We keep losing door-entry jobs because the installer has no tidy place for the 12 V supply. I want a small mains power supply that hangs on the DIN rail in the distribution board, next to the breakers, and feeds a door station or a lock with 12 V DC at up to 1.1 A, day and night. Long cables drop some voltage, so it must be adjustable from 11 to 13 V from the front, and you should see at a glance that the output is up. One version for every country: 100 to 240 V, 50 or 60 Hz. Plan on 100,000 a year at a factory cost under 5 euros.

The board sets the space. The rail is the 35 mm top-hat type (IEC 60715), with lips 1 or 1.5 mm thick. We get one module, 18 mm, with neighbours touching on both sides. The panel window is 46 mm high; anything taller has to end 44 mm in front of the rail (DIN 43880). The door closes 65 mm in front of the rail, and there are 105 mm between the wiring ducts. Spares go out as letters, so stay under 80 g. Mains comes from below and the load leaves at the top. Wires are stranded without ferrules, mostly 0.75 mm², sometimes 2.5, and installers carry a 3.5 mm flat screwdriver. It should go on by hand with less than 50 N, not rattle, and come off with that screwdriver while the neighbours stay put.

There is often no earth at the rail, so make it double insulated: at least 6 mm over any surface between mains and output, a 3 kV test, and nothing live within a finger's reach. It gets to 40 °C in there. It must pass the household emission limits. Boards travel ready wired in vans, so nothing inside may shake loose.

---

**What the board and the installer demand**

I rate the output at 12 V, 1.25 A, which is 15 W and leaves margin over 1.1 A. The mechanical load cases are a screwdriver at 0.4 Nm on each terminal, the push onto the rail, pulls on the wires, and shaking in a van. The hard limit is width: 18 mm outside leaves about 15.6 mm inside 1.2 mm walls.

**Fifteen watts in one module**

1. *A flyback converter, not a mains-frequency transformer.* By the usual rule, 15 W at 50 Hz needs about √15 = 3.9 cm² of iron. Over a magnetic path of only 8 cm that is 31 cm³, or about 240 g, against 80 g allowed. It would not cover 100 to 240 V without a selector either. A flyback switching at up to 132 kHz manages with a ferrite core 20 x 20 x 6.6 mm.

2. *One board on edge, along the left wall.* A board flat on the floor would be about 15 x 86 mm, 13 cm², and the 20 mm core would not fit across it. On edge, the stepped board has about 32 cm² and some 12 mm of height for parts. The transformer stands 11.9 mm high, and the 10 mm bulk capacitor lies flat, with its top at 11.6 mm. One board also needs no wires or connectors, which serves the cost.

3. *No potting.* The housing holds about 55 cm³. Half filled with resin of 1.4 g/cm³ it would gain 38 g and break the mass limit. Two parts on thin leads get local adhesive instead: epoxy under the mains choke, silicone under the bulk capacitor.

**Keeping mains away from the output**

4. *A bare band of 7 mm crosses the board.* Only the transformer, the optocoupler and the Y capacitor bridge it.

5. *The output winding has no bobbin pins.* The core counts as mains, and a pin moulded into the bobbin ends 0.6 mm below it. So the secondary is triple-insulated wire that flies to the board and is stripped only there, 7 mm from the core. Margin tape would take 6 of the 12.8 mm of winding width.

6. *A tray-shaped base and a deep cover.* Two side halves would put a seam all round, and at the middle step the board's edge is less than 2 mm from the outside. With a base and cover the seam between them is at the back. The left seam and snap windows still face the solder side, so a 0.5 mm polycarbonate film lies between them. That is one extra piece.

**Holding two thicknesses of rail without rattle**

7. *A fixed hook above, a sprung slider below.* The recess is 35.5 mm. A moulded plastic spring would save a piece but would relax under constant load. A steel spring of 0.45 mm wire, 3 mm across with 12 coils, gives about 2.04 N/mm. Compressed from 13.8 to 10.5 mm it presses with 6.7 N; at the end of the 3 mm stroke, with 13 N.

8. *Wedges take up the play.* The slider's 45° wedge bears on the lip's edge, and a slope at the hook's root does the same above. With square edges, the catch overlaps a 1 mm lip by 1.45 mm and a 1.5 mm lip by 0.95 mm. In both cases the remaining stroke is enough to free it.

9. *Clicking on.* The catch has to move up to 2.3 mm, where the spring gives (3.3 + 2.3) x 2.04 = 11.4 N. On the roughly 45° ramp, with friction of 0.2 there and in the slider's track, that takes about 27 N.

**Terminals for bare strands and one screwdriver**

10. *Rising clamps.* Push-in springs suit solid wire or ferrules, and these wires have neither. Here an M2.5 screw stays at its height and lifts a steel cage, which squeezes the wire against a brass bar. At 0.4 Nm and a torque factor of 0.15, the force is 0.4 / (0.15 x 0.0025) = 1,070 N. It closes through screw, cage and bar, not through plastic.

11. *Our own terminal body.* Common board terminals have their pins in line with the screw. Ours must leave sideways, because the board stands beside the terminal. One moulding serves both ends, which saves a mould.

**Air, light and adjustment between touching neighbours**

12. *Vents in the end faces of all three steps*, since both flanks are covered. Air enters below and leaves above. The loss is estimated at 2.7 W.

13. *A separate front plate* snaps into the nose. It has a 4.8 mm hole for the trimmer, and a spot thinned to 1 mm through which the lamp glows without another opening. The trimmer's own slot is only 2.6 mm long, 0.9 mm too short for the 3.5 mm blade. So a spindle with a longer slot plugs into it and turns in the hole, and a 6 mm flange behind the plate keeps it captive. That adds a small piece and its cost.

**How the main pieces are made at 100,000 a year**

- Base, cover and front plate: injection moulded in flame-retardant PC-ABS, with 0.5° of draft. Slides form the hook, barbs, vents and windows.
- Slider: injection moulded in acetal, cored to avoid lumps.
- Terminal body: injection moulded in flame-retardant PA6, with pockets open one way.
- Trimmer spindle: injection moulded in flame-retardant PA6.
- Contact bars: stamped from brass and tinned; their shape is flat, without bends.
- Clamp cages: stamped and folded from 0.6 mm steel, tapped through a double roof, case-hardened and plated.
- Terminal screws: cold headed, thread rolled, hardened and plated.
- Bobbin: phenolic moulded round its pins, to stand the solder bath.
- Cores: pressed and fired ferrite; the transformer's centre legs are ground for the gap.
- Slider spring: coiled from steel wire.
- Film and choke divider: die-cut; the film is then folded.
- Bought: bulk capacitor, trimmer and the small board components.

**Order of assembly**

1. Wind the bobbin; fit, glue and tape the core halves.
2. Put the divider into the choke ring and wind both coils.
3. Load each terminal body with cages and screws, then press in the bars.
4. Solder everything to the board; dispense epoxy and silicone; plug the spindle into the trimmer; set 12.0 V; stick on the film.
5. Push the slider into the base until its barbs snap, then snap in the spring.
6. Slide the board into the cover, snap on the base, then the front plate.
7. Test insulation and load.

**Check against the brief**

- 1.1 A from 100 to 240 V: designed for 1.25 A; to be tested.
- 11 to 13 V from the front: the divider gives 10.5 to 13.4 V by calculation; to be tested under load.
- Output lamp: provided; visibility to be tested.
- Cost under 5 euros: not costed; parts, labour and the share of the moulds have to be priced before release. The single board, the snapped housing and the shared terminal body serve it.
- Rail with 1 and 1.5 mm lips: met, with the overlaps above.
- One module: met at 18.0 mm, widest at the seam. There is no spare, so the moulds must aim at the small side.
- Panel window: met, 45 mm in 46; the taller steps end 44 mm in front of the rail, right at the limit, so their depth must also be moulded on the small side.
- Door at 65 mm: met, 56 mm. Ducts at 105 mm: met, 92.5 mm, or 95.5 with the catch drawn.
- Under 80 g: about 70 g estimated; to be weighed.
- Mains below, load above: met.
- Wires: missed at 2.5 mm². The clamp travels 2.5 mm and admits 2.5 mm² wire, but is rated for 0.75 mm². Pull-out at both sizes is to be tested. The rating must rise to 2.5 mm², with the clamp type-tested at that size; if it fails, a stronger one must fit the same module, which has no width to spare.
- 3.5 mm screwdriver: met at the terminals, with holes of 3.6 mm, at the slider, with an eye of 4.5 mm, and at the trimmer, where the spindle's slot is 4.1 mm long and 0.8 mm wide.
- On by hand under 50 N: about 27 N calculated; to be tested.
- No rattle: to be tested; the unit is wedged at both lips. A hard pull at the foot can overcome the spring until the catch's flat holds, with 0.85 mm of overlap left.
- Off with neighbours in place: met; the catch is drawn from below and the unit tilts off.
- 6 mm between mains and output: met at the transformer, 7 mm; to be checked on the finished board. 3 kV: to be tested.
- Finger safety: met. Screw heads lie 11 mm down their wells, and the bars' tips are 2.7 mm inside mouths 3.8 mm wide.
- 40 °C: to be tested.
- Day and night: not shown. The life of the electrolytic capacitors has to be worked out from their ripple current and their temperature at full load, between warm neighbours.
- Emissions: to be tested. The input filter turns at 23 kHz, so at 264 kHz it should take off 40 log(264/23) = 42 dB.
- Shaking: to be tested.

Trade-offs I accept: the catch stands 1.3 mm behind the back. The unit is replaced whole.

The overvoltage latch isn't settled. It is estimated to trip between 14.5 and 20.6 V, which needs checking on first samples, and a fault could put that upper voltage on a 12 V door station. I have to ask you what your door stations and locks can stand; if it is less, the latch needs a tighter threshold.

The fuse I don't accept: it breaks only 100 A, and in a larger fault it may burst before the board's breaker clears. It must become a high-breaking type that, backed up by that breaker, can interrupt the fault current at the rail; that current has to be established, and a larger fuse needs room on the board.

You won't find the new fuse or the higher terminal rating in the model below. I will not release the supply until both of these and the overvoltage latch are settled, and the fuse comes first because it concerns safety.

design.py (build123d, millimetres) builds the pieces and their assembly, and ends with product, the parts list, where each made piece names the folder of its shop programs. Its other words: bodies: what moves as one, the first standing still; joins: how the copies of a body hold; joints: a tree, each at 0 in the pose drawn; holds_by: the pair that keeps a setting, or hand, or load; stops: copies that meet at the end of a range; couples: gears, screws, belts and cables; springs: their two ends; order: each copy with the way it comes from, and how far; show: about six seconds of the product at work; stands: false if it is held, hung or bolted down; mounted: what a wall, door or bench holds; in_place: wound, tied or threaded where it sits; yearly: how many are made in a year; spec: the ratings, loads, sizes and flows of such a product; tools: tool points with their payload. Part 1 of 2:

FILE: design.py
"""DIN rail power supply, one module wide: 100-240 V AC in, 12 V 1.25 A out, class II, IP20."""
from functools import cache
from math import hypot, radians, tan

from build123d import *


# Housing: x across, y = 0 at the back, z = 0 on the rail's centre line
WIDTH, HEIGHT, DEPTH, SEAM = 18, 90, 59, 8.7
STEPS = [(35, HEIGHT), (47, 65), (DEPTH, 45)]  # front, height; the last is the DIN 43880 nose
NOSE_R, EDGE_R, BACK_R, RISER_LEAN = 3, 0.5, 1.2, 0.3
WALL, FLOOR, PLAY, END_PLAY, DRAFT = 1.2, 1.5, 0.1, 0.2, 0.5
SLOPE = tan(radians(DRAFT))
VENT_W, VENT_PITCH, VENT_ANGLE, VENT_SPAN = 1.6, 3.4, 25, 14.4
VENTS = [(33.1, 17.6, 3.2), (45.4, 36.2, 2.4), (55.2, 47.6, 3.2)]  # on each step: front, back, x of one slot
VENT_BAR_X, VENT_BAR_W = -4.7, 2.4
POLE_X, POLE_PITCH, POLE_Z = 0.5, 5, 38.5
WELL_D, WELL_WAIST, WELL_BLEND = 4.8, 2.9, 1.4
WELL_WALL, WELL_END = 1.05, 25.4
MOUTH_W, MOUTH_FRONT, MOUTH_BACK, MOUTH_FUNNEL = 3.8, 16.4, 10, 1
WINDOW_Y, WINDOW_W, WINDOW_L, WINDOW_Z = 11.5, 1.6, 6.2, 27.3  # the left pair
LABEL_Y, LABEL_W, LABEL_L, LABEL_R, LABEL_DEEP, LABEL_RIM = 27, 26, 45.5, 1.8, 0.25, 60
LIP_T, LIP_H, BARB, SLIT, WINDOW_LAP, RIB_T = 1, 1.2, 0.55, 1, 1.2, 0.7
FORK_T, FORK_GRIP, FORK_Z, MID_RIB_Z = 1.2, 1.3, 29, -5.5
GUIDE_T, GUIDE_LAP, GUIDE_RAMP, FLARE, FLARE_L = 1, 1.3, 3, 0.5, 1

# Front plate
PLATE_W, PLATE_H, PLATE_T, NOTCH_W, NOTCH_H = 14.3, 37.4, 1.8, 3.1, 0.6
TRIM_Z, TRIM_HOLE = 10.2, 4.8
LAMP_Z, LAMP_D, LAMP_SKIN = 4.6, 4.5, 1
LEG_X, LEG_Z, LEG_W, LEG_T, LEG_L, LEG_BARB, LEG_RAMP = 6.4, 16.9, 2.4, 1, 5.4, 0.55, 1.3

# DIN foot for the IEC 60715 top-hat rail TH35; hook and catch wedge lips of 1 and 1.5
RECESS, RECESS_DEEP, RAIL_Y = 35.5, 4, -3  # the lips' front face lies at RAIL_Y, 44 behind the foot of the nose
HOOK_ROOT, HOOK_SLOT, HOOK_WEDGE, HOOK_REACH, HOOK_TIP, HOOK_R = 0.95, 1.5, 0.25, 2, 0.7, 0.3
RIDGE_Z, RIDGE_FLAT, RIDGE_END = 14.3, 1, 12
TAB_W, TAB_L, TAB_R = 14, 2.5, 0.8
RAIL, CATCH_SLOT, CATCH_WEDGE, CATCH_REACH, CATCH_T, CATCH_LAND, STROKE = 35, 1.6, 1.7, 2.3, 2.7, 0.3, 3
STEM_W, WING_T, LUG_L, RUN = 10, 1.8, 6, 0.15
ARM_T, ARM_GAP, ARM_BARB, EYE_W, EYE_L = 1.5, 1, 0.8, 4.5, 4.5
SPRING_D, SPRING_WIRE, SPRING_COILS, SPRING_L, SPRING_FREE = 3, 0.45, 12, 10.5, 13.8
SEAT_Z, SEAT_W, SEAT_L, POCKET_Z = -34.5, 1.4, 2.5, -38
SPRING_MOUTH, KEEPER_Y, KEEPER_Z, KEEPER_L = 2.6, -1.4, -30.5, 5
SPRING_Y = -RECESS_DEEP + SPRING_D / 2 + PLAY / 2
LUG_Z = LUG_L - HEIGHT / 2

# Rising-clamp terminals, rated 0.75 mm2 and 0.4 Nm and open to 2.5 mm2 (IEC 60999): z along the screw from the bar's middle, y toward the wire
BAR_Y, BAR_T, BAR_W, BAR_TIP, TAIL_W, BAR_PIN, BAR_HOLE = -15.9, 0.8, 2.5, 3.8, 2, 1, 1.5
BAR_BARB, BAR_RAMP, BAR_POINT = 0.1, 1, 0.4
TAIL_Y = [-4.2, -4.2 - POLE_PITCH]
CAGE_T, CAGE_R, CAGE_L, CAGE_WINDOW, CAGE_CORNER, TENON_W, OPENING = 0.6, 0.3, 4.5, 2.8, 0.12, 1.8, 2.5
SCREW_D, SCREW_PITCH, SCREW_L, HEAD_D, HEAD_H, SLOT_W, SLOT_DEEP = 2.5, 0.45, 6, 4, 1.6, 0.6, 0.8
BLOCK_W, BLOCK_OUT, BLOCK_TOP, BLOCK_FOOT, DRIVER_D = 10.4, 4.8, 9.3, -5.9, 3.6  # takes the 0.6 x 3.5 blade of ISO 2380
LEDGE, PRESS, KEY_Y, KEY_T, KEY_H, FIN_T, FIN_H = 0.6, 0.08, 4.1, 1.5, 1.8, 1, 5
CAGE_W, CAGE_ROOF, CAGE_FLOOR = CAGE_WINDOW + 2 * CAGE_T, BAR_T / 2 + CAGE_CORNER, -BAR_T / 2 - CAGE_CORNER - OPENING

# Board, along the left wall: its x is the housing's y, its y the housing's z. Its mains parts keep 5.5 of air to every vent, window and seam
BOARD_T, BOARD_TOP, BOARD_BACK, BOARD_R, LEAD_L = 1, POLE_X - BLOCK_W / 2, 7, 1, 2.2
BOARD_STEPS = [(23.5, 42.4), (33, 34.5), (45.3, 30.8), (50.2, 20.8), (56, 14.4)]  # front, half height
TRAFO_AT, CHOKE_AT, BULK_AT, TRIM_AT = (-29, 5), (-28.3, -24.3), (-24.7, -11.5), (-53, TRIM_Z)
LINER_T, LINER_L, LINER_CRANK, LINER_FRONT = 0.5, 80, 13.5, 23
BOARD_UNDER = BOARD_TOP - BOARD_T

# Flyback transformer on an EFD 20/10/7 core, its axis along y
CORE_W, CORE_L, CORE_T, CORE_GAP, CORE_UP, CORE_TAPE = 20, 10, 6.6, 0.3, 7, 0.1
WINDOW_SPAN, WINDOW_DEEP, CENTRE_W, CENTRE_T = 15.4, 7.7, 8.9, 3.6
FORMER_T, FORMER_PLAY, TUBE_R, RAIL_W, RAIL_UNDER, RAIL_RIM, FOOT_W = 1.2, 0.1, 1.6, 19.4, 1.1, 1.7, 1.3
PIN_D, PIN_DEEP, PIN_HOLE, PIN_PITCH, WRAP_H = 0.8, 2, 1, 5, 0.7
PRIMARY_ROW, SUPPORT_ROW, SECONDARY_ROW, STRIPPED = -9.5, 8.5, 17.5, 0.5
PINS = [(k * PIN_PITCH, PRIMARY_ROW) for k in (-1.5, -0.5, 0.5, 1.5)] + [(k * PIN_PITCH, SUPPORT_ROW) for k in (-1.5, 1.5)]
LEADS = [(k * PIN_PITCH, SECONDARY_ROW) for k in (0.5, -0.5)]
LAYERS = {"primary": 0.55, "layer": 0.05, "bias": 0.23, "barrier": 0.05, "secondary": 0.85, "wrap": 0.05}  # builds from the tube outward
# Turns, wire, start and finish. All are wound in one sense, so the starts (drain, bias diode, output diode) are in phase
WINDINGS = {"primary": (64, 0.25, (PINS[3], PINS[2])), "bias": (10, 0.2, (PINS[0], PINS[1])), "secondary": (8, 0.65, LEADS)}
TUBE_W, TUBE_T = (size + 2 * (FORMER_PLAY + FORMER_T) for size in (CENTRE_W, CENTRE_T))
COIL_L = 2 * (WINDOW_DEEP - FORMER_PLAY - FORMER_T)
LEAD_OUT, FULL_BUILD = TUBE_W / 2 - TUBE_R - END_PLAY, sum(LAYERS.values())

# Mains choke, bulk capacitor and trimmer
RING_OD, RING_ID, RING_T, RING_R, RING_UP = 10, 6, 5, 0.4, 5.8
CHOKE_BUILD, CHOKE_ARC, CHOKE_TURNS, CHOKE_WIRE, CHOKE_PINS = 1.1, 130, 40, 0.35, (3.3, 3.5)
DIVIDER_T, DIVIDER_W, DIVIDER_L, DAB_W, DAB_H = 1.5, 5.8, 8, 4, 1
BULK_D, BULK_L, BULK_UP, BULK_PITCH, BULK_BEND, BULK_LEAD = 10, 25, 6.6, 5, 2, 0.6
BEAD_X, BEAD_L, BEAD_W, BEAD_H = -21.5, 6, 8, 3
TRIM_W, TRIM_T, TRIM_PITCH, TRIM_LEAD, TRIM_TURN = 7, 5, 2.54, 0.5, 270
ROTOR_D, ROTOR_L, ROTOR_SLOT, TICK_R, TICK_PITCH = 3.1, 2, 0.5, 2.5, 45
SPINDLE_D, SPINDLE_FLANGE, SPINDLE_SLOT, SPINDLE_DEEP = 4.2, 6, 0.8, 1.2  # takes the same blade as the terminals
LEAD_HOLE, CHOKE_HOLE = 0.8, 0.6

LOW = (Align.CENTER, Align.CENTER, Align.MIN)
SIDES = (1, -1)


def span(x0, x1, y0, y1):
    """A rectangle between two pairs of coordinates."""
    with BuildSketch(mode=Mode.PRIVATE) as sketch:
        with Locations(((x0 + x1) / 2, (y0 + y1) / 2)):
            Rectangle(abs(x1 - x0), abs(y1 - y0))
    return sketch.sketch


def folded(path, t, r):
    """The section of a strip t thick, folded along its middle line with inner radius r."""
    with BuildSketch(mode=Mode.PRIVATE) as sketch:
        with BuildLine():
            FilletPolyline(*path, radius=r + t / 2)
        trace(line_width=t)
    return sketch.sketch


def board_slot(left, mouth, bottom):
    """A slot for the board's edge, flared at its mouth."""
    right, throat = BOARD_TOP + PLAY, mouth + FLARE_L * (1 if bottom > mouth else -1)
    with BuildSketch(mode=Mode.PRIVATE) as sketch:
        Polygon((left - FLARE, mouth), (left, throat), (left, bottom), (right, bottom), (right, throat), (right + FLARE, mouth), align=None)
    return sketch.sketch


def round_flanks(shell):
    """Rounds the edges of both side faces, except along the seam."""
    flanks = [face for face in shell.faces() if abs(face.normal_at().X) > 0.9]
    fillet([edge for face in flanks for edge in face.edges() if abs(edge.center().Y + SEAM) > PLAY], EDGE_R)


def half_width(depth):
    return WIDTH / 2 - SLOPE * (depth - SEAM)


@cache
def stepped(inset):
    """The cover's outside, or with inset = WALL the room in it."""
    half, back = [], SEAM
    for front, height in STEPS:
        lean, z = RISER_LEAN * (front < DEPTH), height / 2 - inset
        half += [(-back, z), (inset + lean - front, z - SLOPE * (front - back))]
        back = front - inset
    with BuildPart() as body:
        with BuildSketch(Plane.YZ) as side:
            Polygon(*half, *[(y, -z) for y, z in reversed(half)], align=None)
            fillet(side.vertices().group_by(Axis.X)[0], NOSE_R - inset)
            if not inset:
                fillet([v for v in side.vertices() if any(abs(v.X - y) < 0.01 for y, _ in half[1:4:2])], EDGE_R + PLAY)
        extrude(amount=WIDTH, both=True)
        with BuildSketch():
            Polygon(*[(s * (half_width(d) - inset), -d) for s, d in ((1, SEAM), (-1, SEAM), (-1, DEPTH + 1), (1, DEPTH + 1))], align=None)
        extrude(amount=HEIGHT, both=True, mode=Mode.INTERSECT)
        if not inset:
            round_flanks(body)
    return body.part


@cache
def wells():
    """The two figure-eight screwdriver wells."""
    blend_z = WELL_WAIST / 2 + WELL_BLEND
    with BuildPart() as bores:
        with BuildSketch(Plane.XZ.offset(STEPS[0][0])):
            with Locations((POLE_X, POLE_Z), (POLE_X, -POLE_Z)):
                Rectangle(POLE_PITCH, WELL_D * blend_z / hypot(POLE_PITCH / 2, blend_z))
                with GridLocations(POLE_PITCH, 0, 2, 1):
                    Circle(WELL_D / 2)
                with GridLocations(0, 2 * blend_z, 1, 2):
                    Circle(hypot(POLE_PITCH / 2, blend_z) - WELL_D / 2, mode=Mode.SUBTRACT)
        extrude(amount=WELL_END - STEPS[0][0], taper=-DRAFT)
    return bores.part


def make_cover():
    with BuildPart() as cover:
        add(stepped(0))
        add(stepped(WALL), mode=Mode.SUBTRACT)
        # Wells down to the terminal screws
        tube, length = WELL_D / 2 + WELL_WALL, STEPS[0][0] - WALL / 2 - WELL_END
        with Locations(Plane.XZ.offset(WELL_END)), Locations((POLE_X, POLE_Z), (POLE_X, -POLE_Z)), GridLocations(POLE_PITCH, 0, 2, 1):
            Cone(tube, tube + SLOPE * length, length, align=LOW)
        add(wells(), mode=Mode.SUBTRACT)
        # Forks that take the board's front edge
        mouth = FORK_GRIP + FLARE_L - BOARD_STEPS[2][0]
        with BuildSketch(Plane.XZ.offset(STEPS[1][0] - WALL)):
            add([span(-WIDTH / 2 + WALL, BOARD_TOP + FORK_T, s * FORK_Z - FORK_T / 2, s * FORK_Z + FORK_T / 2) for s in SIDES])
        extrude(amount=WALL - STEPS[1][0] - mouth)
        with BuildSketch(Plane.XY.offset(FORK_Z), Plane.XY.offset(-FORK_Z)):
            add(board_slot(BOARD_UNDER - PLAY, mouth, -BOARD_STEPS[2][0]))
        extrude(amount=FORK_T, both=True, mode=Mode.SUBTRACT)
        # Opening for the front plate, with six pairs of ribs that seat it and hold its barbs
        with BuildSketch(Plane.XZ.offset(DEPTH - WALL / 2)):
            with GridLocations(2 * (LEG_X + PLAY) + WALL, LEG_Z, 2, 3), GridLocations(0, LEG_W - RIB_T, 1, 2):
                Rectangle(WALL, RIB_T)
        extrude(amount=WALL / 2 - PLATE_T - LEG_L + END_PLAY, taper=DRAFT)
        with BuildSketch(Plane.XZ.offset(DEPTH)):
            Rectangle(PLATE_W + 2 * PLAY, PLATE_H + 2 * PLAY)
        extrude(amount=-PLATE_T, mode=Mode.SUBTRACT)
        # Slanted vents in every step
        for (_, height), (front, back, x) in zip(STEPS, VENTS):
            with BuildSketch(Plane.XY.offset(height / 2)):
                with Locations((x, -front)), GridLocations(VENT_PITCH, 0, 9, 1):
                    Rectangle(VENT_W, DEPTH, rotation=VENT_ANGLE)
                add(span(-VENT_SPAN / 2, VENT_SPAN / 2, -front, -back), mode=Mode.INTERSECT)
                if height == HEIGHT:
                    add(span(VENT_BAR_X - VENT_BAR_W / 2, VENT_BAR_X + VENT_BAR_W / 2, -front, -back), mode=Mode.SUBTRACT)
            slots = extrude(amount=-1.5 * WALL, taper=2 * DRAFT, mode=Mode.PRIVATE)
            slots = [slot for slot in slots.solids() if slot.volume > WALL * VENT_W ** 2 / 2]
            add(slots + [slot.mirror(Plane.XY) for slot in slots], mode=Mode.SUBTRACT)
        # Ribs on both end walls steer board and terminals in between them
        front, back, wall = WALL - STEPS[0][0], -SEAM - LIP_H - END_PLAY, HEIGHT / 2 - WALL
        for s, face, edge in ((-1, BOARD_UNDER, BOARD_STEPS[0][1]), (1, BOARD_TOP + BLOCK_W, POLE_Z + BLOCK_OUT)):
            rise, inner = SLOPE * (back - front), face + s * RUN
            with BuildSketch(Plane((0, 0, edge - GUIDE_LAP), (1, 0, 0), (0, -SLOPE, 1))):
                Polygon((inner - s * rise, front), (inner, back - GUIDE_RAMP), (inner + s * FLARE, back), (inner + s * GUIDE_T, back),
                        (inner + s * (GUIDE_T + rise), front), align=None)
            rib = extrude(amount=wall + END_PLAY - edge + GUIDE_LAP, dir=(0, 0, 1), mode=Mode.PRIVATE)
            add([rib, rib.mirror(Plane.XY)])
        # Wire mouths, with a funnel at the back
        for x in (POLE_X - POLE_PITCH / 2, POLE_X + POLE_PITCH / 2):
            with BuildSketch(Plane.YZ.offset(x)):
                top, under = HEIGHT / 2, HEIGHT / 2 - WALL - 2 * PLAY
                Polygon((-MOUTH_FRONT, top), (-MOUTH_FRONT, under), (-MOUTH_BACK - MOUTH_FUNNEL, under), (-MOUTH_BACK, top), align=None)
                mirror(about=Plane.XZ)
            extrude(amount=MOUTH_W / 2, both=True, mode=Mode.SUBTRACT)
        # Snap windows and the recess for the rating label
        with BuildSketch(Plane.YZ):
            with Locations(*[(-WINDOW_Y - WINDOW_W / 2, s * WINDOW_Z) for s in SIDES]):
                Rectangle(WINDOW_W, WINDOW_L)
        extrude(amount=WIDTH, both=True, mode=Mode.SUBTRACT)
        with BuildSketch(Plane((half_width(LABEL_Y) - LABEL_DEEP, -LABEL_Y, 0), (SLOPE, 1, 0), (1, -SLOPE, 0))):
            RectangleRounded(LABEL_W, LABEL_L, LABEL_R)
        extrude(amount=WALL / 2, taper=-LABEL_RIM, mode=Mode.SUBTRACT)
    return cover.part


@cache
def tray():
    """The room in the base; it is deeper above the rail."""
    rim = WALL + PLAY + LIP_T
    with BuildPart() as room:
        with BuildSketch(Plane.XZ.offset(SEAM + LIP_H)):
            Rectangle(WIDTH - 2 * rim, HEIGHT - 2 * rim)
        extrude(amount=RECESS_DEEP + FLOOR - SEAM - LIP_H, taper=DRAFT)
        floor = room.faces().sort_by(Axis.Y)[-1].bounding_box()
        with BuildSketch(Plane.XZ.offset(RECESS_DEEP + FLOOR)):
            add(span(floor.min.X, floor.max.X, RECESS / 2 + FLOOR, floor.max.Z))
        extrude(amount=-RECESS_DEEP, taper=DRAFT)
    return room.part


@cache
def grooves():
    """The two grooves in which the slider's wings run."""
    with BuildPart() as room:
        with BuildSketch(Plane.XY.offset(-RECESS / 2)):
            add([span(s * STEM_W / 2, s * (TAB_W / 2 + RUN), -RECESS_DEEP, WING_T + 2 * RUN - RECESS_DEEP) for s in SIDES])
        extrude(amount=RECESS / 2 - HEIGHT / 2, taper=-DRAFT)
    return room.part


def make_base():
    top, lip_x = RECESS / 2, WIDTH / 2 - WALL - PLAY
    with BuildPart() as base:
        with BuildSketch(Plane.XZ.offset(SEAM)):
            Rectangle(WIDTH, HEIGHT)
        extrude(amount=-SEAM, taper=DRAFT)
        fillet(base.edges().group_by(Axis.Y)[-1].filter_by(Axis.X), BACK_R)
        round_flanks(base)
        with BuildSketch(Plane.XZ.offset(SEAM)):
            Rectangle(2 * lip_x, HEIGHT - 2 * (WALL + PLAY))
        extrude(amount=LIP_H)
        add(tray(), mode=Mode.SUBTRACT)
        # DIN foot: recess, fixed hook, and the ridge on which the rail's upper lip lies
        with BuildSketch(Plane.YZ) as foot:
            Polygon((-RECESS_DEEP, top), (RAIL_Y, RIDGE_Z + RIDGE_FLAT / 2), (RAIL_Y, RIDGE_Z - RIDGE_FLAT / 2), (-RECESS_DEEP, RIDGE_END),
                    (-RECESS_DEEP, -top), (WALL, -top), (WALL, top), (0, top), (0, top - HOOK_REACH), (-HOOK_TIP, top - HOOK_REACH),
                    (RAIL_Y + HOOK_SLOT, top - HOOK_WEDGE), (RAIL_Y + HOOK_ROOT, top), align=None)
            fillet([v for v in foot.vertices() if abs(v.Y - top + HOOK_REACH) < 0.01], HOOK_R)
        extrude(amount=WIDTH, both=True, mode=Mode.SUBTRACT)
        # Pad for the lower lip
        with BuildSketch(Plane.XZ.offset(-RAIL_Y)):
            add(span(-STEM_W / 2, STEM_W / 2, RUN - top, -RIDGE_Z))
        extrude(amount=RECESS_DEEP + RAIL_Y)
        # Slider track with two pairs of lugs, and the post that seats the spring right across its end
        with BuildSketch(Plane.XZ):
            add(span(-STEM_W / 2 - RUN, STEM_W / 2 + RUN, -HEIGHT / 2, -top))
        extrude(amount=RECESS_DEEP, mode=Mode.SUBTRACT)
        with BuildSketch(Plane.XZ):
            add(span(-TAB_W / 2, TAB_W / 2, LUG_Z, -top - LUG_L))
        extrude(amount=RECESS_DEEP - WING_T, mode=Mode.SUBTRACT)
        add(grooves(), mode=Mode.SUBTRACT)
        with BuildSketch(Plane.XZ.offset(RECESS_DEEP)):
            add(span(-SEAT_W / 2, SEAT_W / 2, SEAT_Z - SEAT_L, SEAT_Z))
        extrude(amount=-SPRING_D)
        # Four barbed tabs, slit free of the lip, that lap the cover's windows from inside; the left ones stop short of the film's crank
        with BuildSketch(Plane.XZ.offset(SEAM)):
            with GridLocations(0, 2 * WINDOW_Z, 1, 2):
                Rectangle(WIDTH, WINDOW_L + 2 * (WINDOW_LAP + SLIT))
        extrude(amount=LIP_H, mode=Mode.SUBTRACT)
        catch, ramp = -WINDOW_Y - END_PLAY, -WINDOW_Y - WINDOW_W
        planes = [Plane.XY.offset(s * WINDOW_Z) for s in SIDES]
        for s, tip in zip(SIDES, (ramp - WINDOW_LAP, ramp)):
            with BuildSketch(*planes):
                Polygon((s * (lip_x - LIP_T), -SEAM), (s * (lip_x - LIP_T + SLOPE * (-SEAM - tip)), tip), (s * (lip_x - END_PLAY), tip), (s * lip_x, tip + FLARE), (s * lip_x, -SEAM), align=None)
            extrude(amount=WINDOW_L / 2 + WINDOW_LAP, both=True)
            with BuildSketch(*planes):
                Polygon((s * (lip_x - END_PLAY), ramp), (s * (lip_x + BARB), catch - 2 * PLAY), (s * (lip_x + BARB), catch), (s * (lip_x - END_PLAY), catch), align=None)
            extrude(amount=WINDOW_L / 2 - 2 * PLAY, both=True)
        # Ribs that back the terminals and take their keys, slotted for the board's rear edge
        rib, shallow = POLE_Z - KEY_Y - END_PLAY - FLOOR / 2, RECESS_DEEP + FLOOR
        for z, right, floor in ((rib, lip_x - LIP_T / 2, FLOOR), (MID_RIB_Z, BOARD_TOP + FORK_T, shallow), (-rib, lip_x - LIP_T / 2, shallow)):
            with BuildSketch(Plane.XZ.offset(SEAM + LIP_H)):
                add(span(LIP_T / 2 - lip_x, right, z - FLOOR / 2, z + FLOOR / 2))
            extrude(amount=floor - SEAM - LIP_H, taper=-DRAFT)
        with BuildSketch():
            add(board_slot(BOARD_UNDER - LINER_T - PLAY, -SEAM - LIP_H, END_PLAY - BOARD_BACK))
        extrude(amount=POLE_Z, both=True, mode=Mode.SUBTRACT)
    return base.part


def make_slider():
    top, end, front, back = -RECESS / 2, -HEIGHT / 2, RUN - RECESS_DEEP, 0
    root, barb, pocket = SEAT_Z + SPRING_L, LUG_Z + STROKE, SPRING_D / 2 + RUN
    with BuildPart() as slider:
        # Stem and catch: a ramp to click on, a flat that holds, and a wedge that the spring presses on the rail's edge
        with BuildSketch(Plane.YZ):
            nose, tip = RAIL_Y + CATCH_SLOT, CATCH_REACH - RAIL / 2
            Polygon((front, end), (back, end), (back, top - LUG_L), (nose + CATCH_T, top), (nose + CATCH_LAND, tip),
                    (nose, tip), (nose, top + CATCH_WEDGE), (nose - CATCH_WEDGE, top), (front, top), align=None)
        extrude(amount=STEM_W / 2, both=True)
        # Tab, which stops against the base when there is no rail, and wings
        with BuildSketch(Plane.YZ) as tab:
            add(span(front, back, end - TAB_L, end))
            fillet(tab.vertices().group_by(Axis.Y)[0], TAB_R)
        extrude(amount=TAB_W / 2, both=True)
        with BuildSketch(Plane.XZ.offset(-front)):
            add([span(-TAB_W / 2, TAB_W / 2, *ends) for ends in ((root, top), (end, LUG_Z + 1))])
        extrude(amount=-WING_T)
        # Two arms whose barbs snap past the lower lugs and end the stroke
        edge = STEM_W / 2
        with BuildSketch(Plane.XZ.offset(-back)):
            Polygon((edge, barb), (edge + ARM_BARB, barb), (edge + ARM_BARB, barb + CATCH_LAND), (edge, barb + STROKE), align=None)
            mirror(about=Plane.YZ)
        extrude(amount=back - front)
        with BuildSketch(Plane.XZ):
            for s in SIDES:
                add(span(s * (edge - ARM_T - ARM_GAP), s * (edge - ARM_T), barb, root))
                add(span(s * (edge - ARM_T - ARM_GAP), s * edge, barb - ARM_GAP, barb))
            add(span(-EYE_W / 2, EYE_W / 2, end - TAB_L / 2, end - TAB_L / 2 + EYE_L))
            add(span(-pocket, pocket, POCKET_Z, root))
        extrude(amount=RECESS_DEEP, mode=Mode.SUBTRACT)
        add(spring_room(), mode=Mode.SUBTRACT)
        # The spring snaps in past two ramped keepers in the middle of the pocket's thin walls
        with BuildSketch(Plane.XY.offset(KEEPER_Z)):
            Polygon((pocket, KEEPER_Y), (pocket, back), (SPRING_MOUTH / 2, KEEPER_Y + CATCH_LAND), (SPRING_MOUTH / 2, KEEPER_Y), align=None)
            mirror(about=Plane.YZ)
        extrude(amount=KEEPER_L / 2, both=True)
    return slider.part


@cache
def spring_room():
    """The slider's pockets, and the groove that passes the base's post."""
    root = SEAT_Z + SPRING_L
    with BuildPart() as room:
        with BuildSketch(Plane.XZ.offset(RECESS_DEEP)):
            add(span(-SPRING_D / 2 - RUN, SPRING_D / 2 + RUN, POCKET_Z, root))
            with GridLocations(STEM_W - 2 * ARM_T - ARM_GAP, 0, 2, 1), Locations((0, (root - RECESS / 2) / 2)):
                Rectangle(2 * ARM_GAP, -RECESS / 2 - root - 2 * ARM_GAP)  # cores out the head
        extrude(amount=-RECESS_DEEP - KEEPER_Y)
        with BuildSketch(Plane.XZ.offset(RECESS_DEEP)):
            add(span(-SEAT_W / 2 - RUN, SEAT_W / 2 + RUN, root, 0))
        extrude(amount=-SPRING_D - RUN)
    return room.part


def make_spring():
    # The coil is drawn as the sleeve that it fills
    with BuildPart() as spring:
        Cylinder(SPRING_D / 2, SPRING_L, align=LOW)
        Cylinder(SPRING_D / 2 - SPRING_WIRE, SPRING_L, align=LOW, mode=Mode.SUBTRACT)
    return spring.part


def make_front_plate():
    """Its back lies on y = 0."""
    with BuildPart() as plate:
        with BuildSketch(Plane.XZ):
            Rectangle(PLATE_W, PLATE_H)
            add(span(-PLATE_W / 2, NOTCH_W - PLATE_W / 2, PLATE_H / 2 - NOTCH_H, PLATE_H / 2), mode=Mode.SUBTRACT)
            with Locations((0, TRIM_Z)):
                Circle(TRIM_HOLE / 2, mode=Mode.SUBTRACT)
        extrude(amount=PLATE_T)
        # The lamp glows through a thin spot
        with BuildSketch(Plane.XZ):
            with Locations((0, LAMP_Z)):
                Circle(LAMP_D / 2)
        extrude(amount=PLATE_T - LAMP_SKIN, taper=DRAFT, mode=Mode.SUBTRACT)
        # Snap legs
        for s in SIDES:
            with BuildSketch(Plane.XY.offset(s * LEG_Z)):
                Polygon((LEG_X - LEG_T - PLAY, 0), (LEG_X, 0), (LEG_X, LEG_L), (LEG_X + LEG_BARB, LEG_L), (LEG_X + LEG_BARB, LEG_L + CATCH_LAND),
                        (LEG_X, LEG_L + LEG_RAMP), (LEG_X - LEG_T, LEG_L + LEG_RAMP), align=None)
                mirror(about=Plane.YZ)
            extrude(amount=LEG_W / 2, both=True)
    return plate.part


# The film lies on the board's rear strip, inside the base's tabs, and is cranked out over the lead ends
LINER_IN, LINER_OUT = BOARD_UNDER - LINER_T / 2, BOARD_TOP - LEAD_L - PLAY - LINER_T / 2
LINER_PATH = [(LINER_IN, -BOARD_BACK), (LINER_IN, -LINER_CRANK), (LINER_OUT, LINER_OUT - LINER_IN - LINER_CRANK), (LINER_OUT, -LINER_FRONT)]


def make_liner():
    """Insulating film between the solder side and the left snap windows and seam"""
    with BuildPart() as liner:
        with BuildSketch():
            add(folded(LINER_PATH, LINER_T, LINER_T))
        extrude(amount=LINER_L / 2, both=True)
    return liner.part


@cache
def pockets():
    """The two pockets in which the cages rise without turning."""
    roof = BAR_T / 2 + SCREW_L + HEAD_H + END_PLAY + PLAY
    with BuildPart() as room:
        with BuildSketch(Plane.XY.offset(roof)):
            with GridLocations(POLE_PITCH, 0, 2, 1):
                Rectangle(CAGE_W + 2 * PLAY, CAGE_L + 2 * PLAY)
        extrude(amount=BLOCK_FOOT - roof, taper=-DRAFT)
    return room.part


@cache
def slots():
    """The slots that grip the bars by their edges; a tail may leave to either side."""
    inner = TAIL_Y[0] - TAIL_W / 2
    with BuildPart() as room:
        with BuildSketch():
            with GridLocations(POLE_PITCH, 0, 2, 1):
                add(span((PRESS - BAR_W) / 2, (BAR_W - PRESS) / 2, inner, BAR_TIP + END_PLAY))
            add([span(s * POLE_PITCH / 2, s * BLOCK_W, inner, inner + TAIL_W) for s in SIDES])
        extrude(amount=(BAR_T + PLAY / 2) / 2, both=True)
    return room.part


def entry(width, floor):
    """A wire entry, open right up to the bar's face; two sloping ledges carry the bar's tip."""
    top, flat = -BAR_T / 2, CAGE_WINDOW / 2 - LEDGE
    half = [(width / 2, floor), (width / 2, top + flat - width / 2), (flat, top)]
    return Polygon(*half, *[(-x, z) for x, z in reversed(half)], align=None, mode=Mode.PRIVATE)


def make_terminal_body():
    inner = TAIL_Y[0] - TAIL_W / 2
    with BuildPart() as body:
        with BuildSketch(Plane.XY.offset(BLOCK_FOOT)):
            add(span(-BLOCK_W / 2, BLOCK_W / 2, inner, BLOCK_OUT))
        extrude(amount=BLOCK_TOP - BLOCK_FOOT, taper=DRAFT)
        # A fin parts the two bars, and the long bar's tail bottoms on it
        with BuildSketch(Plane.XZ.offset(-TAIL_Y[1] - TAIL_W / 2)):
            Rectangle(FIN_T, FIN_H)
        extrude(amount=TAIL_Y[1] - TAIL_Y[0], taper=-DRAFT)
        add(pockets(), mode=Mode.SUBTRACT)
        # Two keys pass the screwdriver's torque and the wires' pull to the base
        with BuildSketch(Plane.XY.offset(BLOCK_FOOT)):
            with GridLocations(0, 2 * KEY_Y - KEY_T, 1, 2):
                Rectangle(BLOCK_W, KEY_T)
        extrude(amount=-KEY_H, taper=DRAFT)
        chamfer(body.edges().group_by(Axis.Z)[0].filter_by(Axis.X), FLARE)
        with Locations((0, 0, BLOCK_TOP)), GridLocations(POLE_PITCH, 0, 2, 1):
            CounterSinkHole(DRIVER_D / 2, DRIVER_D / 2 + BAR_POINT, HEAD_H, 90)
        add(slots(), mode=Mode.SUBTRACT)
        # Funnels for the wires
        for s in SIDES:
            for y, width, floor in ((CAGE_L / 2, CAGE_WINDOW, CAGE_FLOOR), (BLOCK_OUT, MOUTH_W, BLOCK_FOOT + MOUTH_FUNNEL)):
                with BuildSketch(Plane.XZ.offset(-y)):
                    add(Pos(s * POLE_PITCH / 2, 0) * entry(width, floor))
            loft(mode=Mode.SUBTRACT)
    return body.part


# The cage's strip runs once round the bar, and its ends lap in a double roof; the inner end is tenoned through the wall, clear of the bend
CAGE_X, CAGE_LAP, CAGE_SOLE = (CAGE_WINDOW + CAGE_T) / 2, CAGE_ROOF + CAGE_T / 2, CAGE_FLOOR - CAGE_T / 2
CAGE_TOP = CAGE_ROOF + 3 * CAGE_T + CAGE_R + PLAY
CAGE_PATH = [((CAGE_WINDOW - PLAY) / 2, CAGE_LAP), (-CAGE_X, CAGE_LAP), (-CAGE_X, CAGE_SOLE), (CAGE_X, CAGE_SOLE),
             (CAGE_X, CAGE_TOP - CAGE_T / 2), (-CAGE_W / 2, CAGE_TOP - CAGE_T / 2)]


def make_cage():
    """Drawn open: its roof, tapped through both layers, lies on the bar."""
    with BuildPart() as cage:
        with BuildSketch(Plane.XZ):
            add(folded(CAGE_PATH, CAGE_T, CAGE_R))
        extrude(amount=CAGE_L / 2, both=True)
        with BuildSketch(Plane.YZ.offset(CAGE_X).shift_origin((CAGE_X, 0, CAGE_LAP))):
            Rectangle(TENON_W + PLAY, CAGE_T + PLAY)
        extrude(amount=CAGE_T / 2, both=True, mode=Mode.SUBTRACT)
        with BuildSketch(Plane.XY.offset(CAGE_ROOF)):
            add(span(0, CAGE_W / 2, -TENON_W / 2, TENON_W / 2))
        extrude(amount=CAGE_T)
        Cylinder(SCREW_D / 2, SCREW_L, align=LOW, mode=Mode.SUBTRACT)
    return cage.part


def make_terminal_screw():
    """Its tip lies on z = 0."""
    with BuildPart() as screw:
        Cylinder(SCREW_D / 2, SCREW_L, align=LOW)
        with Locations((0, 0, SCREW_L)):
            Cylinder(HEAD_D / 2, HEAD_H, align=LOW)
        fillet(screw.edges().sort_by(Axis.Z)[-1], PLAY)
        with Locations((0, 0, SCREW_L + HEAD_H)):
            Box(2 * HEAD_D, SLOT_W, 2 * SLOT_DEEP, mode=Mode.SUBTRACT)
    return screw.part


def bar_outline(pole):
    """Pointed and barbed tongue under the screw, tail to the board, solder pin; pole 0 is next to the board."""
    x, y, half, tail, pin = (pole - 0.5) * POLE_PITCH, TAIL_Y[pole], BAR_W / 2, TAIL_W / 2, BAR_PIN / 2
    board, tip = -BLOCK_W / 2, -BLOCK_W / 2 - LEAD_L
    edge = [(half - BAR_POINT, BAR_TIP), (half, BAR_TIP - BAR_POINT), (half, BAR_RAMP - CAGE_L / 2), (half + BAR_BARB, -CAGE_L / 2), (half, -CAGE_L / 2)]
    return [*[(x - a, b) for a, b in edge], (x - half, y + tail), (board, y + tail), (board, y + pin), (tip, y + pin), (tip, y - pin), (board, y - pin),
            (board, y - tail), (x - half + TAIL_W, y - tail), (x + half, TAIL_Y[0]), *[(x + a, b) for a, b in reversed(edge)]]


def contact_bar(pole):
    with BuildPart() as bar:
        with BuildSketch():
            Polygon(*bar_outline(pole), align=None)
        extrude(amount=BAR_T / 2, both=True)
    return bar.part


def make_short_bar():
    return contact_bar(0)


def make_long_bar():
    return contact_bar(1)


def board_outline():
    half, back = [], BOARD_BACK
    for front, z in BOARD_STEPS:
        half += [(-back, z), (-front, z)]
        back = front
    return half + [(y, -z) for y, z in reversed(half)]


# Holes for the parts that are pieces of their own: place, drill, pins in their order
MOUNTS = {
    "J1": ((BAR_Y, -POLE_Z), BAR_HOLE, [(0, -y) for y in reversed(TAIL_Y)]),
    "J2": ((BAR_Y, POLE_Z), BAR_HOLE, [(0, y) for y in TAIL_Y]),
    "T1": (TRAFO_AT, PIN_HOLE, PINS + LEADS),
    "L1": (CHOKE_AT, CHOKE_HOLE, [(a * CHOKE_PINS[0], b * CHOKE_PINS[1]) for a, b in ((1, 1), (-1, 1), (-1, -1), (1, -1))]),
    "C2": (BULK_AT, LEAD_HOLE, [(0, s * BULK_PITCH / 2) for s in SIDES]),
    "RV2": (TRIM_AT, LEAD_HOLE, [(0, k * TRIM_PITCH) for k in (-1, 0, 1)]),
}


def make_board():
    with BuildPart() as board:
        with BuildSketch() as blank:
            Polygon(*board_outline(), align=None)
            fillet(blank.vertices(), BOARD_R)
            for at, drill, pins in MOUNTS.values():
                with Locations(at), Locations(*pins):
                    Circle(drill / 2, mode=Mode.SUBTRACT)
        extrude(amount=BOARD_T)
    return board.part


def make_core_half():
    """The outer legs end on y = 0; the centre leg is ground back by half the gap."""
    with BuildPart() as core:
        with BuildSketch():
            add(span(-CORE_W / 2, CORE_W / 2, 0, CORE_L))
            add(span(-WINDOW_SPAN / 2, WINDOW_SPAN / 2, 0, WINDOW_DEEP), mode=Mode.SUBTRACT)
        extrude(amount=CORE_T / 2, both=True)
        with BuildSketch(Plane.XZ.offset(-WINDOW_DEEP)):
            RectangleRounded(CENTRE_W, CENTRE_T, EDGE_R)
        extrude(amount=WINDOW_DEEP - CORE_GAP / 2)
    return core.part


def round_tube(build):
    """The section of the bobbin's tube with so much wound on it."""
    return RectangleRounded(TUBE_W + 2 * build, TUBE_T + 2 * build, TUBE_R + build, mode=Mode.PRIVATE)


COIL_PLANE = Plane.XZ.shift_origin((0, 0, CORE_UP))
RAIL_TOP = CORE_UP - CORE_T / 2 - FORMER_PLAY


def make_bobbin():
    """It stands on z = 0, the board. Four pins end the mains windings; the two at the far end only carry it."""
    flange, notch = COIL_L / 2 + FORMER_T, LEAD_OUT + TUBE_R / 2
    rails = [(COIL_L / 2, SUPPORT_ROW + RAIL_RIM), (-COIL_L / 2, PRIMARY_ROW - RAIL_RIM)]
    with BuildPart() as bobbin:
        with BuildSketch(COIL_PLANE):
            rim = add(round_tube(FULL_BUILD)).bounding_box()
            add(span(rim.min.X, rim.max.X, rim.min.Y, 0))
        extrude(amount=flange, both=True)
        # Pin rails and their feet
        with BuildSketch(Plane.XY.offset(RAIL_TOP)):
            add([span(-RAIL_W / 2, RAIL_W / 2, *ends) for ends in rails])
        extrude(amount=-RAIL_TOP, taper=DRAFT)
        with BuildSketch():
            add(span(FOOT_W - RAIL_W / 2, RAIL_W / 2 - FOOT_W, -CORE_W, CORE_W))
        extrude(amount=RAIL_UNDER, taper=DRAFT, mode=Mode.SUBTRACT)
        # Room for the windings between the flanges, and the tube
        with BuildSketch(Plane.XY.offset(CORE_UP)):
            Rectangle(RAIL_W, COIL_L)
        extrude(amount=CORE_UP, both=True, taper=-DRAFT, mode=Mode.SUBTRACT)
        with BuildSketch(COIL_PLANE):
            add(round_tube(0))
        extrude(amount=flange, both=True)
        # Bore, lead notches, and the room of the pins that are moulded in
        with BuildSketch(COIL_PLANE):
            RectangleRounded(CENTRE_W + 2 * FORMER_PLAY, CENTRE_T + 2 * FORMER_PLAY, TUBE_R - FORMER_T)
        extrude(amount=flange, both=True, taper=-DRAFT, mode=Mode.SUBTRACT)
        with BuildSketch():
            add([span(-notch, notch, *rails[0]), span(-notch, notch, -COIL_L / 2, -flange - TUBE_R / 2)])
        extrude(amount=CORE_UP - TUBE_T / 2, mode=Mode.SUBTRACT)
        with BuildSketch(Plane.XY.offset(RAIL_UNDER)):
            with Locations(*PINS):
                Circle(PIN_D / 2)
        extrude(amount=PIN_DEEP, mode=Mode.SUBTRACT)
    return bobbin.part


PIN_L = LEAD_L + RAIL_UNDER + PIN_DEEP


def make_bobbin_pin():
    with BuildPart() as pin:
        Cylinder(PIN_D / 2, PIN_L, align=LOW)
    return pin.part


def wire(points, d):
    """A round lead bent along the points."""
    with BuildPart(mode=Mode.PRIVATE) as lead:
        with BuildLine() as path:
            FilletPolyline(*points, radius=0.7 * d)
        with BuildSketch(Plane(points[0], z_dir=Vector(points[1]) - Vector(points[0]))):
            Circle(d / 2)
        sweep(path=path.wire())
    return lead.part


def under(name):
    return sum(list(LAYERS.values())[:list(LAYERS).index(name)])


RETURN_Z = -TUBE_T / 2 - under("wrap") - LAYERS["secondary"] / 2


def wound(build):
    """The coil's section; from the secondary outward it bulges over that winding's return run, which lies under the coil, clear of the core's window."""
    with BuildSketch(mode=Mode.PRIVATE) as section:
        add(round_tube(build))
        if build > under("secondary"):
            with Locations((LEADS[1][0], RETURN_Z + LAYERS["secondary"] / 2)):
                wide = LAYERS["secondary"] + 2 * (build - under("wrap")) + PLAY
                SlotOverall(wide + LAYERS["secondary"], wide, rotation=90)
    return section.sketch


def layer(name):
    """One winding or tape on the bobbin."""
    # The turns are drawn as the room that they fill
    with BuildPart(mode=Mode.PRIVATE) as coil:
        with BuildSketch(COIL_PLANE):
            add(wound(under(name) + LAYERS[name]))
            add(wound(under(name)), mode=Mode.SUBTRACT)
        extrude(amount=COIL_L / 2, both=True)
    return coil.part


def mains_winding(name):
    """Its two leads go down through the notch and are wrapped round their pins."""
    _, d, pins = WINDINGS[name]
    z, turn, wrap = CORE_UP - TUBE_T / 2 - under(name) - LAYERS[name] / 2, -(COIL_L + FORMER_T + d) / 2, RAIL_UNDER / 2
    with BuildPart() as coil:
        add(layer(name))
        for x, y in pins:
            out = max(-LEAD_OUT, min(x, LEAD_OUT))
            add(wire([(out, 1 - COIL_L / 2, z), (out, turn, z), (out, turn, wrap), (x, y, wrap)], d))
            with Locations((x, y, wrap)):
                Cylinder(PIN_D / 2 + d, WRAP_H)
                Cylinder(PIN_D / 2, RAIL_UNDER, mode=Mode.SUBTRACT)
    return coil.part


def make_primary():
    return mains_winding("primary")


def make_bias():
    return mains_winding("bias")


def make_secondary():
    """Triple-insulated wire: its two ends fly straight to the board, and are stripped only there, 7 mm from the core."""
    d, od = WINDINGS["secondary"][1], LAYERS["secondary"]
    with BuildPart() as coil:
        add(layer("secondary"))
        for (x, y), z in zip(LEADS, (CORE_UP + RETURN_Z + od, CORE_UP + RETURN_Z)):
            add(wire([(x, COIL_L / 2, z), (x, y, z), (x, y, STRIPPED)], od - PLAY / 2))
            with Locations((x, y, -LEAD_L)):
                Cylinder(d / 2, LEAD_L + STRIPPED, align=LOW)
    return coil.part


def make_layer_tape():
    return layer("layer")


def make_barrier_tape():
    return layer("barrier")


def make_wrap_tape():
    return layer("wrap")


def make_core_tape():
    with BuildPart() as tape:
        with BuildSketch():
            RectangleRounded(CORE_W + 2 * CORE_TAPE, 2 * (CORE_L + CORE_TAPE), CORE_TAPE)
            Rectangle(CORE_W, 2 * CORE_L, mode=Mode.SUBTRACT)
        extrude(amount=CORE_T / 2, both=True)
    return tape.part


def ring_section(build):
    return Pos((RING_OD + RING_ID) / 4, 0) * RectangleRounded((RING_OD - RING_ID) / 2 + 2 * build, RING_T + 2 * build, RING_R + build, mode=Mode.PRIVATE)


def make_choke_core():
    with BuildPart() as core:
        with BuildSketch(Plane.XZ):
            add(ring_section(0))
        revolve(axis=Axis.Z)
    return core.part


def make_choke_winding():
    """One sector about z; its leads run along -y into the board."""
    # The turns are drawn as the room that they fill
    with BuildPart() as coil:
        with BuildSketch(Plane.XZ.rotated((0, 0, -CHOKE_ARC / 2))):
            add(ring_section(CHOKE_BUILD))
            add(ring_section(0), mode=Mode.SUBTRACT)
        revolve(axis=Axis.Z, revolution_arc=CHOKE_ARC)
        with BuildSketch(Plane.XZ.offset(RING_UP + LEAD_L)):
            with Locations(*[(CHOKE_PINS[1], s * CHOKE_PINS[0]) for s in SIDES]):
                Circle(CHOKE_WIRE / 2)
        extrude(amount=-RING_UP - LEAD_L + RING_ID / 3)
    return coil.part


def make_divider():
    """It stands in the ring's bore and keeps the line and neutral coils apart."""
    with BuildPart() as divider:
        Box(DIVIDER_L, DIVIDER_W, DIVIDER_T)
    return divider.part


def make_dab():
    """The epoxy that seats the bare foot of the choke's ring on the board, z = 0."""
    with BuildPart() as dab:
        with BuildSketch(Plane.YZ):
            add(span(-DAB_W / 2, DAB_W / 2, 0, DAB_H))
            with Locations((0, RING_UP)):
                Circle(RING_OD / 2, mode=Mode.SUBTRACT)
        extrude(amount=RING_T / 2, both=True)
    return dab.part


def make_bulk_capacitor():
    """Laid flat over the bridge, with its leads bent down into the board, z = 0."""
    with BuildPart() as can:
        with BuildSketch(Plane.YZ.offset(-BULK_BEND)):
            with Locations((0, BULK_UP)):
                Circle(BULK_D / 2)
        extrude(amount=-BULK_L)
        fillet(can.edges().filter_by(GeomType.CIRCLE), EDGE_R)
        for _, y in MOUNTS["C2"][2]:
            add(wire([(-2 * BULK_BEND, y, BULK_UP), (0, y, BULK_UP), (0, y, -LEAD_L)], BULK_LEAD))
    return can.part


def make_bead():
    """The saddle of silicone under the bulk capacitor's far end."""
    with BuildPart() as bead:
        with BuildSketch(Plane.YZ.offset(BEAD_X)):
            add(span(-BEAD_W / 2, BEAD_W / 2, 0, BEAD_H))
            with Locations((0, BULK_UP)):
                Circle(BULK_D / 2, mode=Mode.SUBTRACT)
        extrude(amount=BEAD_L / 2, both=True)
    return bead.part


def make_trimmer_body():
    """It stands on the board, z = 0, and faces -x."""
    face = Plane((-TRIM_T / 2, 0, -BOARD_TOP), (0, 0, 1), (1, 0, 0))
    with BuildPart() as body:
        Box(TRIM_T, TRIM_W, TRIM_W / 2 - BOARD_TOP, align=LOW)
        with BuildSketch(face):
            Circle((ROTOR_D + PLAY) / 2)
        extrude(amount=ROTOR_L, mode=Mode.SUBTRACT)
        with BuildSketch(face):
            with PolarLocations(TICK_R, TRIM_TURN // TICK_PITCH + 1, 90 - TRIM_TURN / 2, TRIM_TURN, endpoint=True):
                Rectangle(ROTOR_SLOT, ROTOR_SLOT / 2)
        extrude(amount=2 * PLAY, mode=Mode.SUBTRACT)
        with BuildSketch():
            with Locations(*MOUNTS["RV2"][2]):
                Circle(TRIM_LEAD / 2)
        extrude(amount=-LEAD_L)
    return body.part


def make_trimmer_rotor():
    """Its face lies on z = 0."""
    with BuildPart() as rotor:
        with BuildSketch():
            Circle(ROTOR_D / 2)
        extrude(amount=-ROTOR_L)
        for turn in (0, 90):
            Box(ROTOR_D - ROTOR_SLOT, ROTOR_SLOT, ROTOR_L, rotation=(0, 0, turn), mode=Mode.SUBTRACT)
    return rotor.part


def make_trimmer_spindle():
    """Its cross-shaped key plugs into the rotor, whose face is z = 0; its flange stays behind the front plate."""
    room = DEPTH - PLATE_T + TRIM_AT[0] - TRIM_T / 2
    front = room + PLATE_T - END_PLAY
    with BuildPart() as spindle:
        with Locations((0, 0, PLAY)):
            Cylinder(SPINDLE_D / 2, front - PLAY, align=LOW)
            Cylinder(SPINDLE_FLANGE / 2, room - END_PLAY - PLAY, align=LOW)
        with Locations((0, 0, front)):
            Box(SPINDLE_FLANGE, SPINDLE_SLOT, 2 * SPINDLE_DEEP, mode=Mode.SUBTRACT)
        with Locations((0, 0, PLAY - ROTOR_L / 2)):
            for turn in (0, 90):
                Box(ROTOR_D - ROTOR_SLOT - 2 * PLAY, ROTOR_SLOT + PRESS / 2, ROTOR_L, rotation=(0, 0, turn), align=LOW)
    return spindle.part


MID = HEIGHT / 2 + TAB_L
HOME = Location((0, 0, MID))
POLES = [(POLE_X + a * POLE_PITCH / 2, MID + b * POLE_Z) for b in (-1, 1) for a in (-1, 1)]  # N, L, V+, V-


def on_board(at, up=0):
    return Plane.YZ.offset(BOARD_TOP + up).shift_origin((BOARD_TOP + up, at[0], MID + at[1])).location

if __name__ == "__main__":
    trafo, cores, choke = on_board(TRAFO_AT), on_board(TRAFO_AT, CORE_UP), on_board(CHOKE_AT, RING_UP) * Rot(90, 90, 0)
    ends = [(POLE_X, BAR_Y, MID + s * POLE_Z) for s in (-1, 1)]
    body, cage, screw, short_bar, long_bar = make_terminal_body(), make_cage(), make_terminal_screw(), make_short_bar(), make_long_bar()
    core, pin, sector = make_core_half(), make_bobbin_pin(), make_choke_winding()
    assembly = Compound(children=[
        HOME * make_base(),  # Base-1
        HOME * make_cover(),  # Cover-1
        Location((0, PLATE_T - DEPTH, MID)) * make_front_plate(),  # Front plate-1
        HOME * make_slider(),  # Rail slider-1
        Location((0, SPRING_Y, MID + SEAT_Z)) * make_spring(),  # Slider spring-1
        on_board((0, 0), -BOARD_T) * make_board(),  # Board-1
        HOME * make_liner(),  # Insulating film-1
        *[Location(at, (90, 0, turn)) * body for at, turn in zip(ends, (180, 0))],  # Terminal body
        *[Location(at, (turn, 0, 0)) * short_bar for at, turn in zip(ends, (-90, 90))],  # Short contact bar
        *[Location(at, (turn, 0, 0)) * long_bar for at, turn in zip(ends, (-90, 90))],  # Long contact bar
        *[Location((x, BAR_Y, z), (90, 0, 0)) * cage for x, z in POLES],  # Clamp cage
        *[Location((x, BAR_Y - BAR_T / 2, z), (90, 0, 0)) * screw for x, z in POLES],  # Terminal screw
        trafo * make_bobbin(),  # Bobbin-1
        *[trafo * Pos(x, y, -LEAD_L) * pin for x, y in PINS],  # Bobbin pin
        trafo * make_primary(),  # Primary winding-1
        trafo * make_layer_tape(),  # Layer tape-1
        trafo * make_bias(),  # Bias winding-1
        trafo * make_barrier_tape(),  # Barrier tape-1
        trafo * make_secondary(),  # Secondary winding-1
        trafo * make_wrap_tape(),  # Wrap tape-1
        *[cores * Rot(0, 0, turn) * core for turn in (0, 180)],  # Core half
        cores * make_core_tape(),  # Core tape-1
        choke * make_choke_core(),  # Choke core-1
        *[choke * Rot(0, turn, 0) * sector for turn in (0, 180)],  # Choke winding
        choke * Rot(0, 90, 0) * make_divider(),  # Choke divider-1
        on_board(CHOKE_AT) * make_dab(),  # Epoxy dab-1
        on_board(BULK_AT) * make_bulk_capacitor(),  # Bulk capacitor-1
        on_board(BULK_AT) * make_bead(),  # Silicone bead-1
        on_board(TRIM_AT) * make_trimmer_body(),  # Trimmer body-1
        Location((0, TRIM_AT[0] - TRIM_T / 2, MID + TRIM_Z), (90, 0, 0)) * make_trimmer_rotor(),  # Trimmer rotor-1
        Location((0, TRIM_AT[0] - TRIM_T / 2, MID + TRIM_Z), (90, 0, 0)) * make_trimmer_spindle(),  # Trimmer spindle-1
    ])

HOUSING = {"material": "PC-ABS V0", "finish": "#d6d7c9 plastic"}
TRIMMER = "trimmer potentiometer 7 mm, side adjust, 1k linear, 0.5 W"
COPPER = {"material": "copper winding", "finish": "copper"}
TAPE = {"material": "insulation winding", "finish": "#e3c52e plastic"}  # self-adhesive polyester tape
FERRITE = {"material": "ceramic ferrite MnZn", "finish": "dark grey plastic"}
TINNED = {"material": "brass C260", "finish": "tin"}
FOUR, SIX = range(1, 5), range(1, 7)
TURNS = 360 * OPENING / SCREW_PITCH
CLAMPS = dict(zip(FOUR, ("N", "L", "plus", "minus")))
BARS = dict(zip(FOUR, (f"{kind} contact bar-{k}" for k in (1, 2) for kind in ("Short", "Long"))))
COIL = ["Bobbin-1", "Primary winding-1", "Layer tape-1", "Bias winding-1", "Barrier tape-1", "Secondary winding-1", "Wrap tape-1"]


def put(copies, way, travel):
    return {"put": copies, "from": way, "travel": travel}


def terminal(k, inward):
    """Screws into their cages, both into the body from behind, then the bars through the cages."""
    poles = (2 * k - 1, 2 * k)
    clamps = [step for n in poles for step in (
        {"group": f"clamp {n}", "steps": [{"put": [f"Clamp cage-{n}"]}, put([f"Terminal screw-{n}"], [0, -1, 0], 5)]},
        put([f"@clamp {n}"], [0, 1, 0], 16))]
    return {"group": f"terminal {k}", "steps": [{"put": [f"Terminal body-{k}"]}, *clamps, *[put([BARS[n]], [0, 0, inward], 12) for n in poles]]}


product = {
    "name": "DIN rail power supply 12 V 15 W",
    "yearly": 100000,
    "pieces": {
        "Base": {"folder": "base", **HOUSING},
        "Cover": {"folder": "cover", **HOUSING},
        "Front plate": {"folder": "front_plate", **HOUSING},
        "Rail slider": {"folder": "rail_slider", **HOUSING, "material": "acetal (POM)"},
        "Slider spring": {"folder": "slider_spring", "material": "spring steel", "finish": "steel"},
        "Board": {"folder": "board", "material": "FR4", "finish": "green plastic"},
        "Insulating film": {"folder": "liner", "material": "PC V0", "finish": "black plastic"},
        "Terminal body": {"folder": "terminal_body", "material": "PA6 V0", "finish": "#1d6b3c plastic"},
        "Short contact bar": {"folder": "short_bar", **TINNED},
        "Long contact bar": {"folder": "long_bar", **TINNED},
        "Clamp cage": {"folder": "clamp_cage", "material": "steel DC01", "finish": "zinc steel",
                       "threads": [{"male": False, "d": SCREW_D, "pitch": SCREW_PITCH, "from": [0, 0, CAGE_ROOF], "to": [0, 0, CAGE_TOP]}]},
        "Terminal screw": {"folder": "terminal_screw", "material": "bolt steel 23MnB4", "finish": "zinc steel",
                           "threads": [{"male": True, "d": SCREW_D, "pitch": SCREW_PITCH, "from": [0, 0, 0], "to": [0, 0, SCREW_L - SCREW_PITCH]}]},
        "Bobbin": {"folder": "bobbin", "material": "bakelite", "finish": "black plastic"},
        "Bobbin pin": {"folder": "bobbin_pin", **TINNED},
        "Primary winding": {"folder": "primary", **COPPER},
        "Bias winding": {"folder": "bias", **COPPER},
        "Secondary winding": {"folder": "secondary", **COPPER},
        "Layer tape": {"folder": "layer_tape", **TAPE},
        "Barrier tape": {"folder": "barrier_tape", **TAPE},
        "Wrap tape": {"folder": "wrap_tape", **TAPE},
        "Core tape": {"folder": "core_tape", **TAPE},
        "Core half": {"folder": "core_half", **FERRITE},
        "Choke core": {"folder": "choke_core", **FERRITE, "finish": "green plastic"},
        "Choke winding": {"folder": "choke_winding", **COPPER},
        "Choke divider": {"folder": "choke_divider", "material": "vulcanised fibre", "finish": "#8a3b22 plastic"},
        "Silicone bead": {"folder": "silicone_bead", "material": "silicone", "finish": "white rubber"},
        "Epoxy dab": {"folder": "epoxy_dab", "material": "cast epoxy", "finish": "dark grey plastic"},
        "Bulk capacitor": {"bought": "electrolytic capacitor 33 uF 400 V 105 C, 10 x 25", "material": "aluminium", "finish": "#16325c plastic", "grams": 3.5},
        "Trimmer body": {"bought": TRIMMER, "material": "PBT-GF30", "finish": "#17477f plastic", "grams": 0.6},
        "Trimmer rotor": {"bought": TRIMMER, "material": "PA6", "finish": "#c9bd36 plastic", "grams": 0.05},
        "Trimmer spindle": {"folder": "trimmer_spindle", "material": "PA6 V0", "finish": "#c9bd36 plastic"},
    },
    "bodies": {
        "housing": ["Base-1"], "slider": ["Rail slider-1"], "rotor": ["Trimmer rotor-1", "Trimmer spindle-1"],
        **{f"screw {n}": [f"Terminal screw-{n}"] for n in FOUR}, **{f"cage {n}": [f"Clamp cage-{n}"] for n in FOUR},
    },
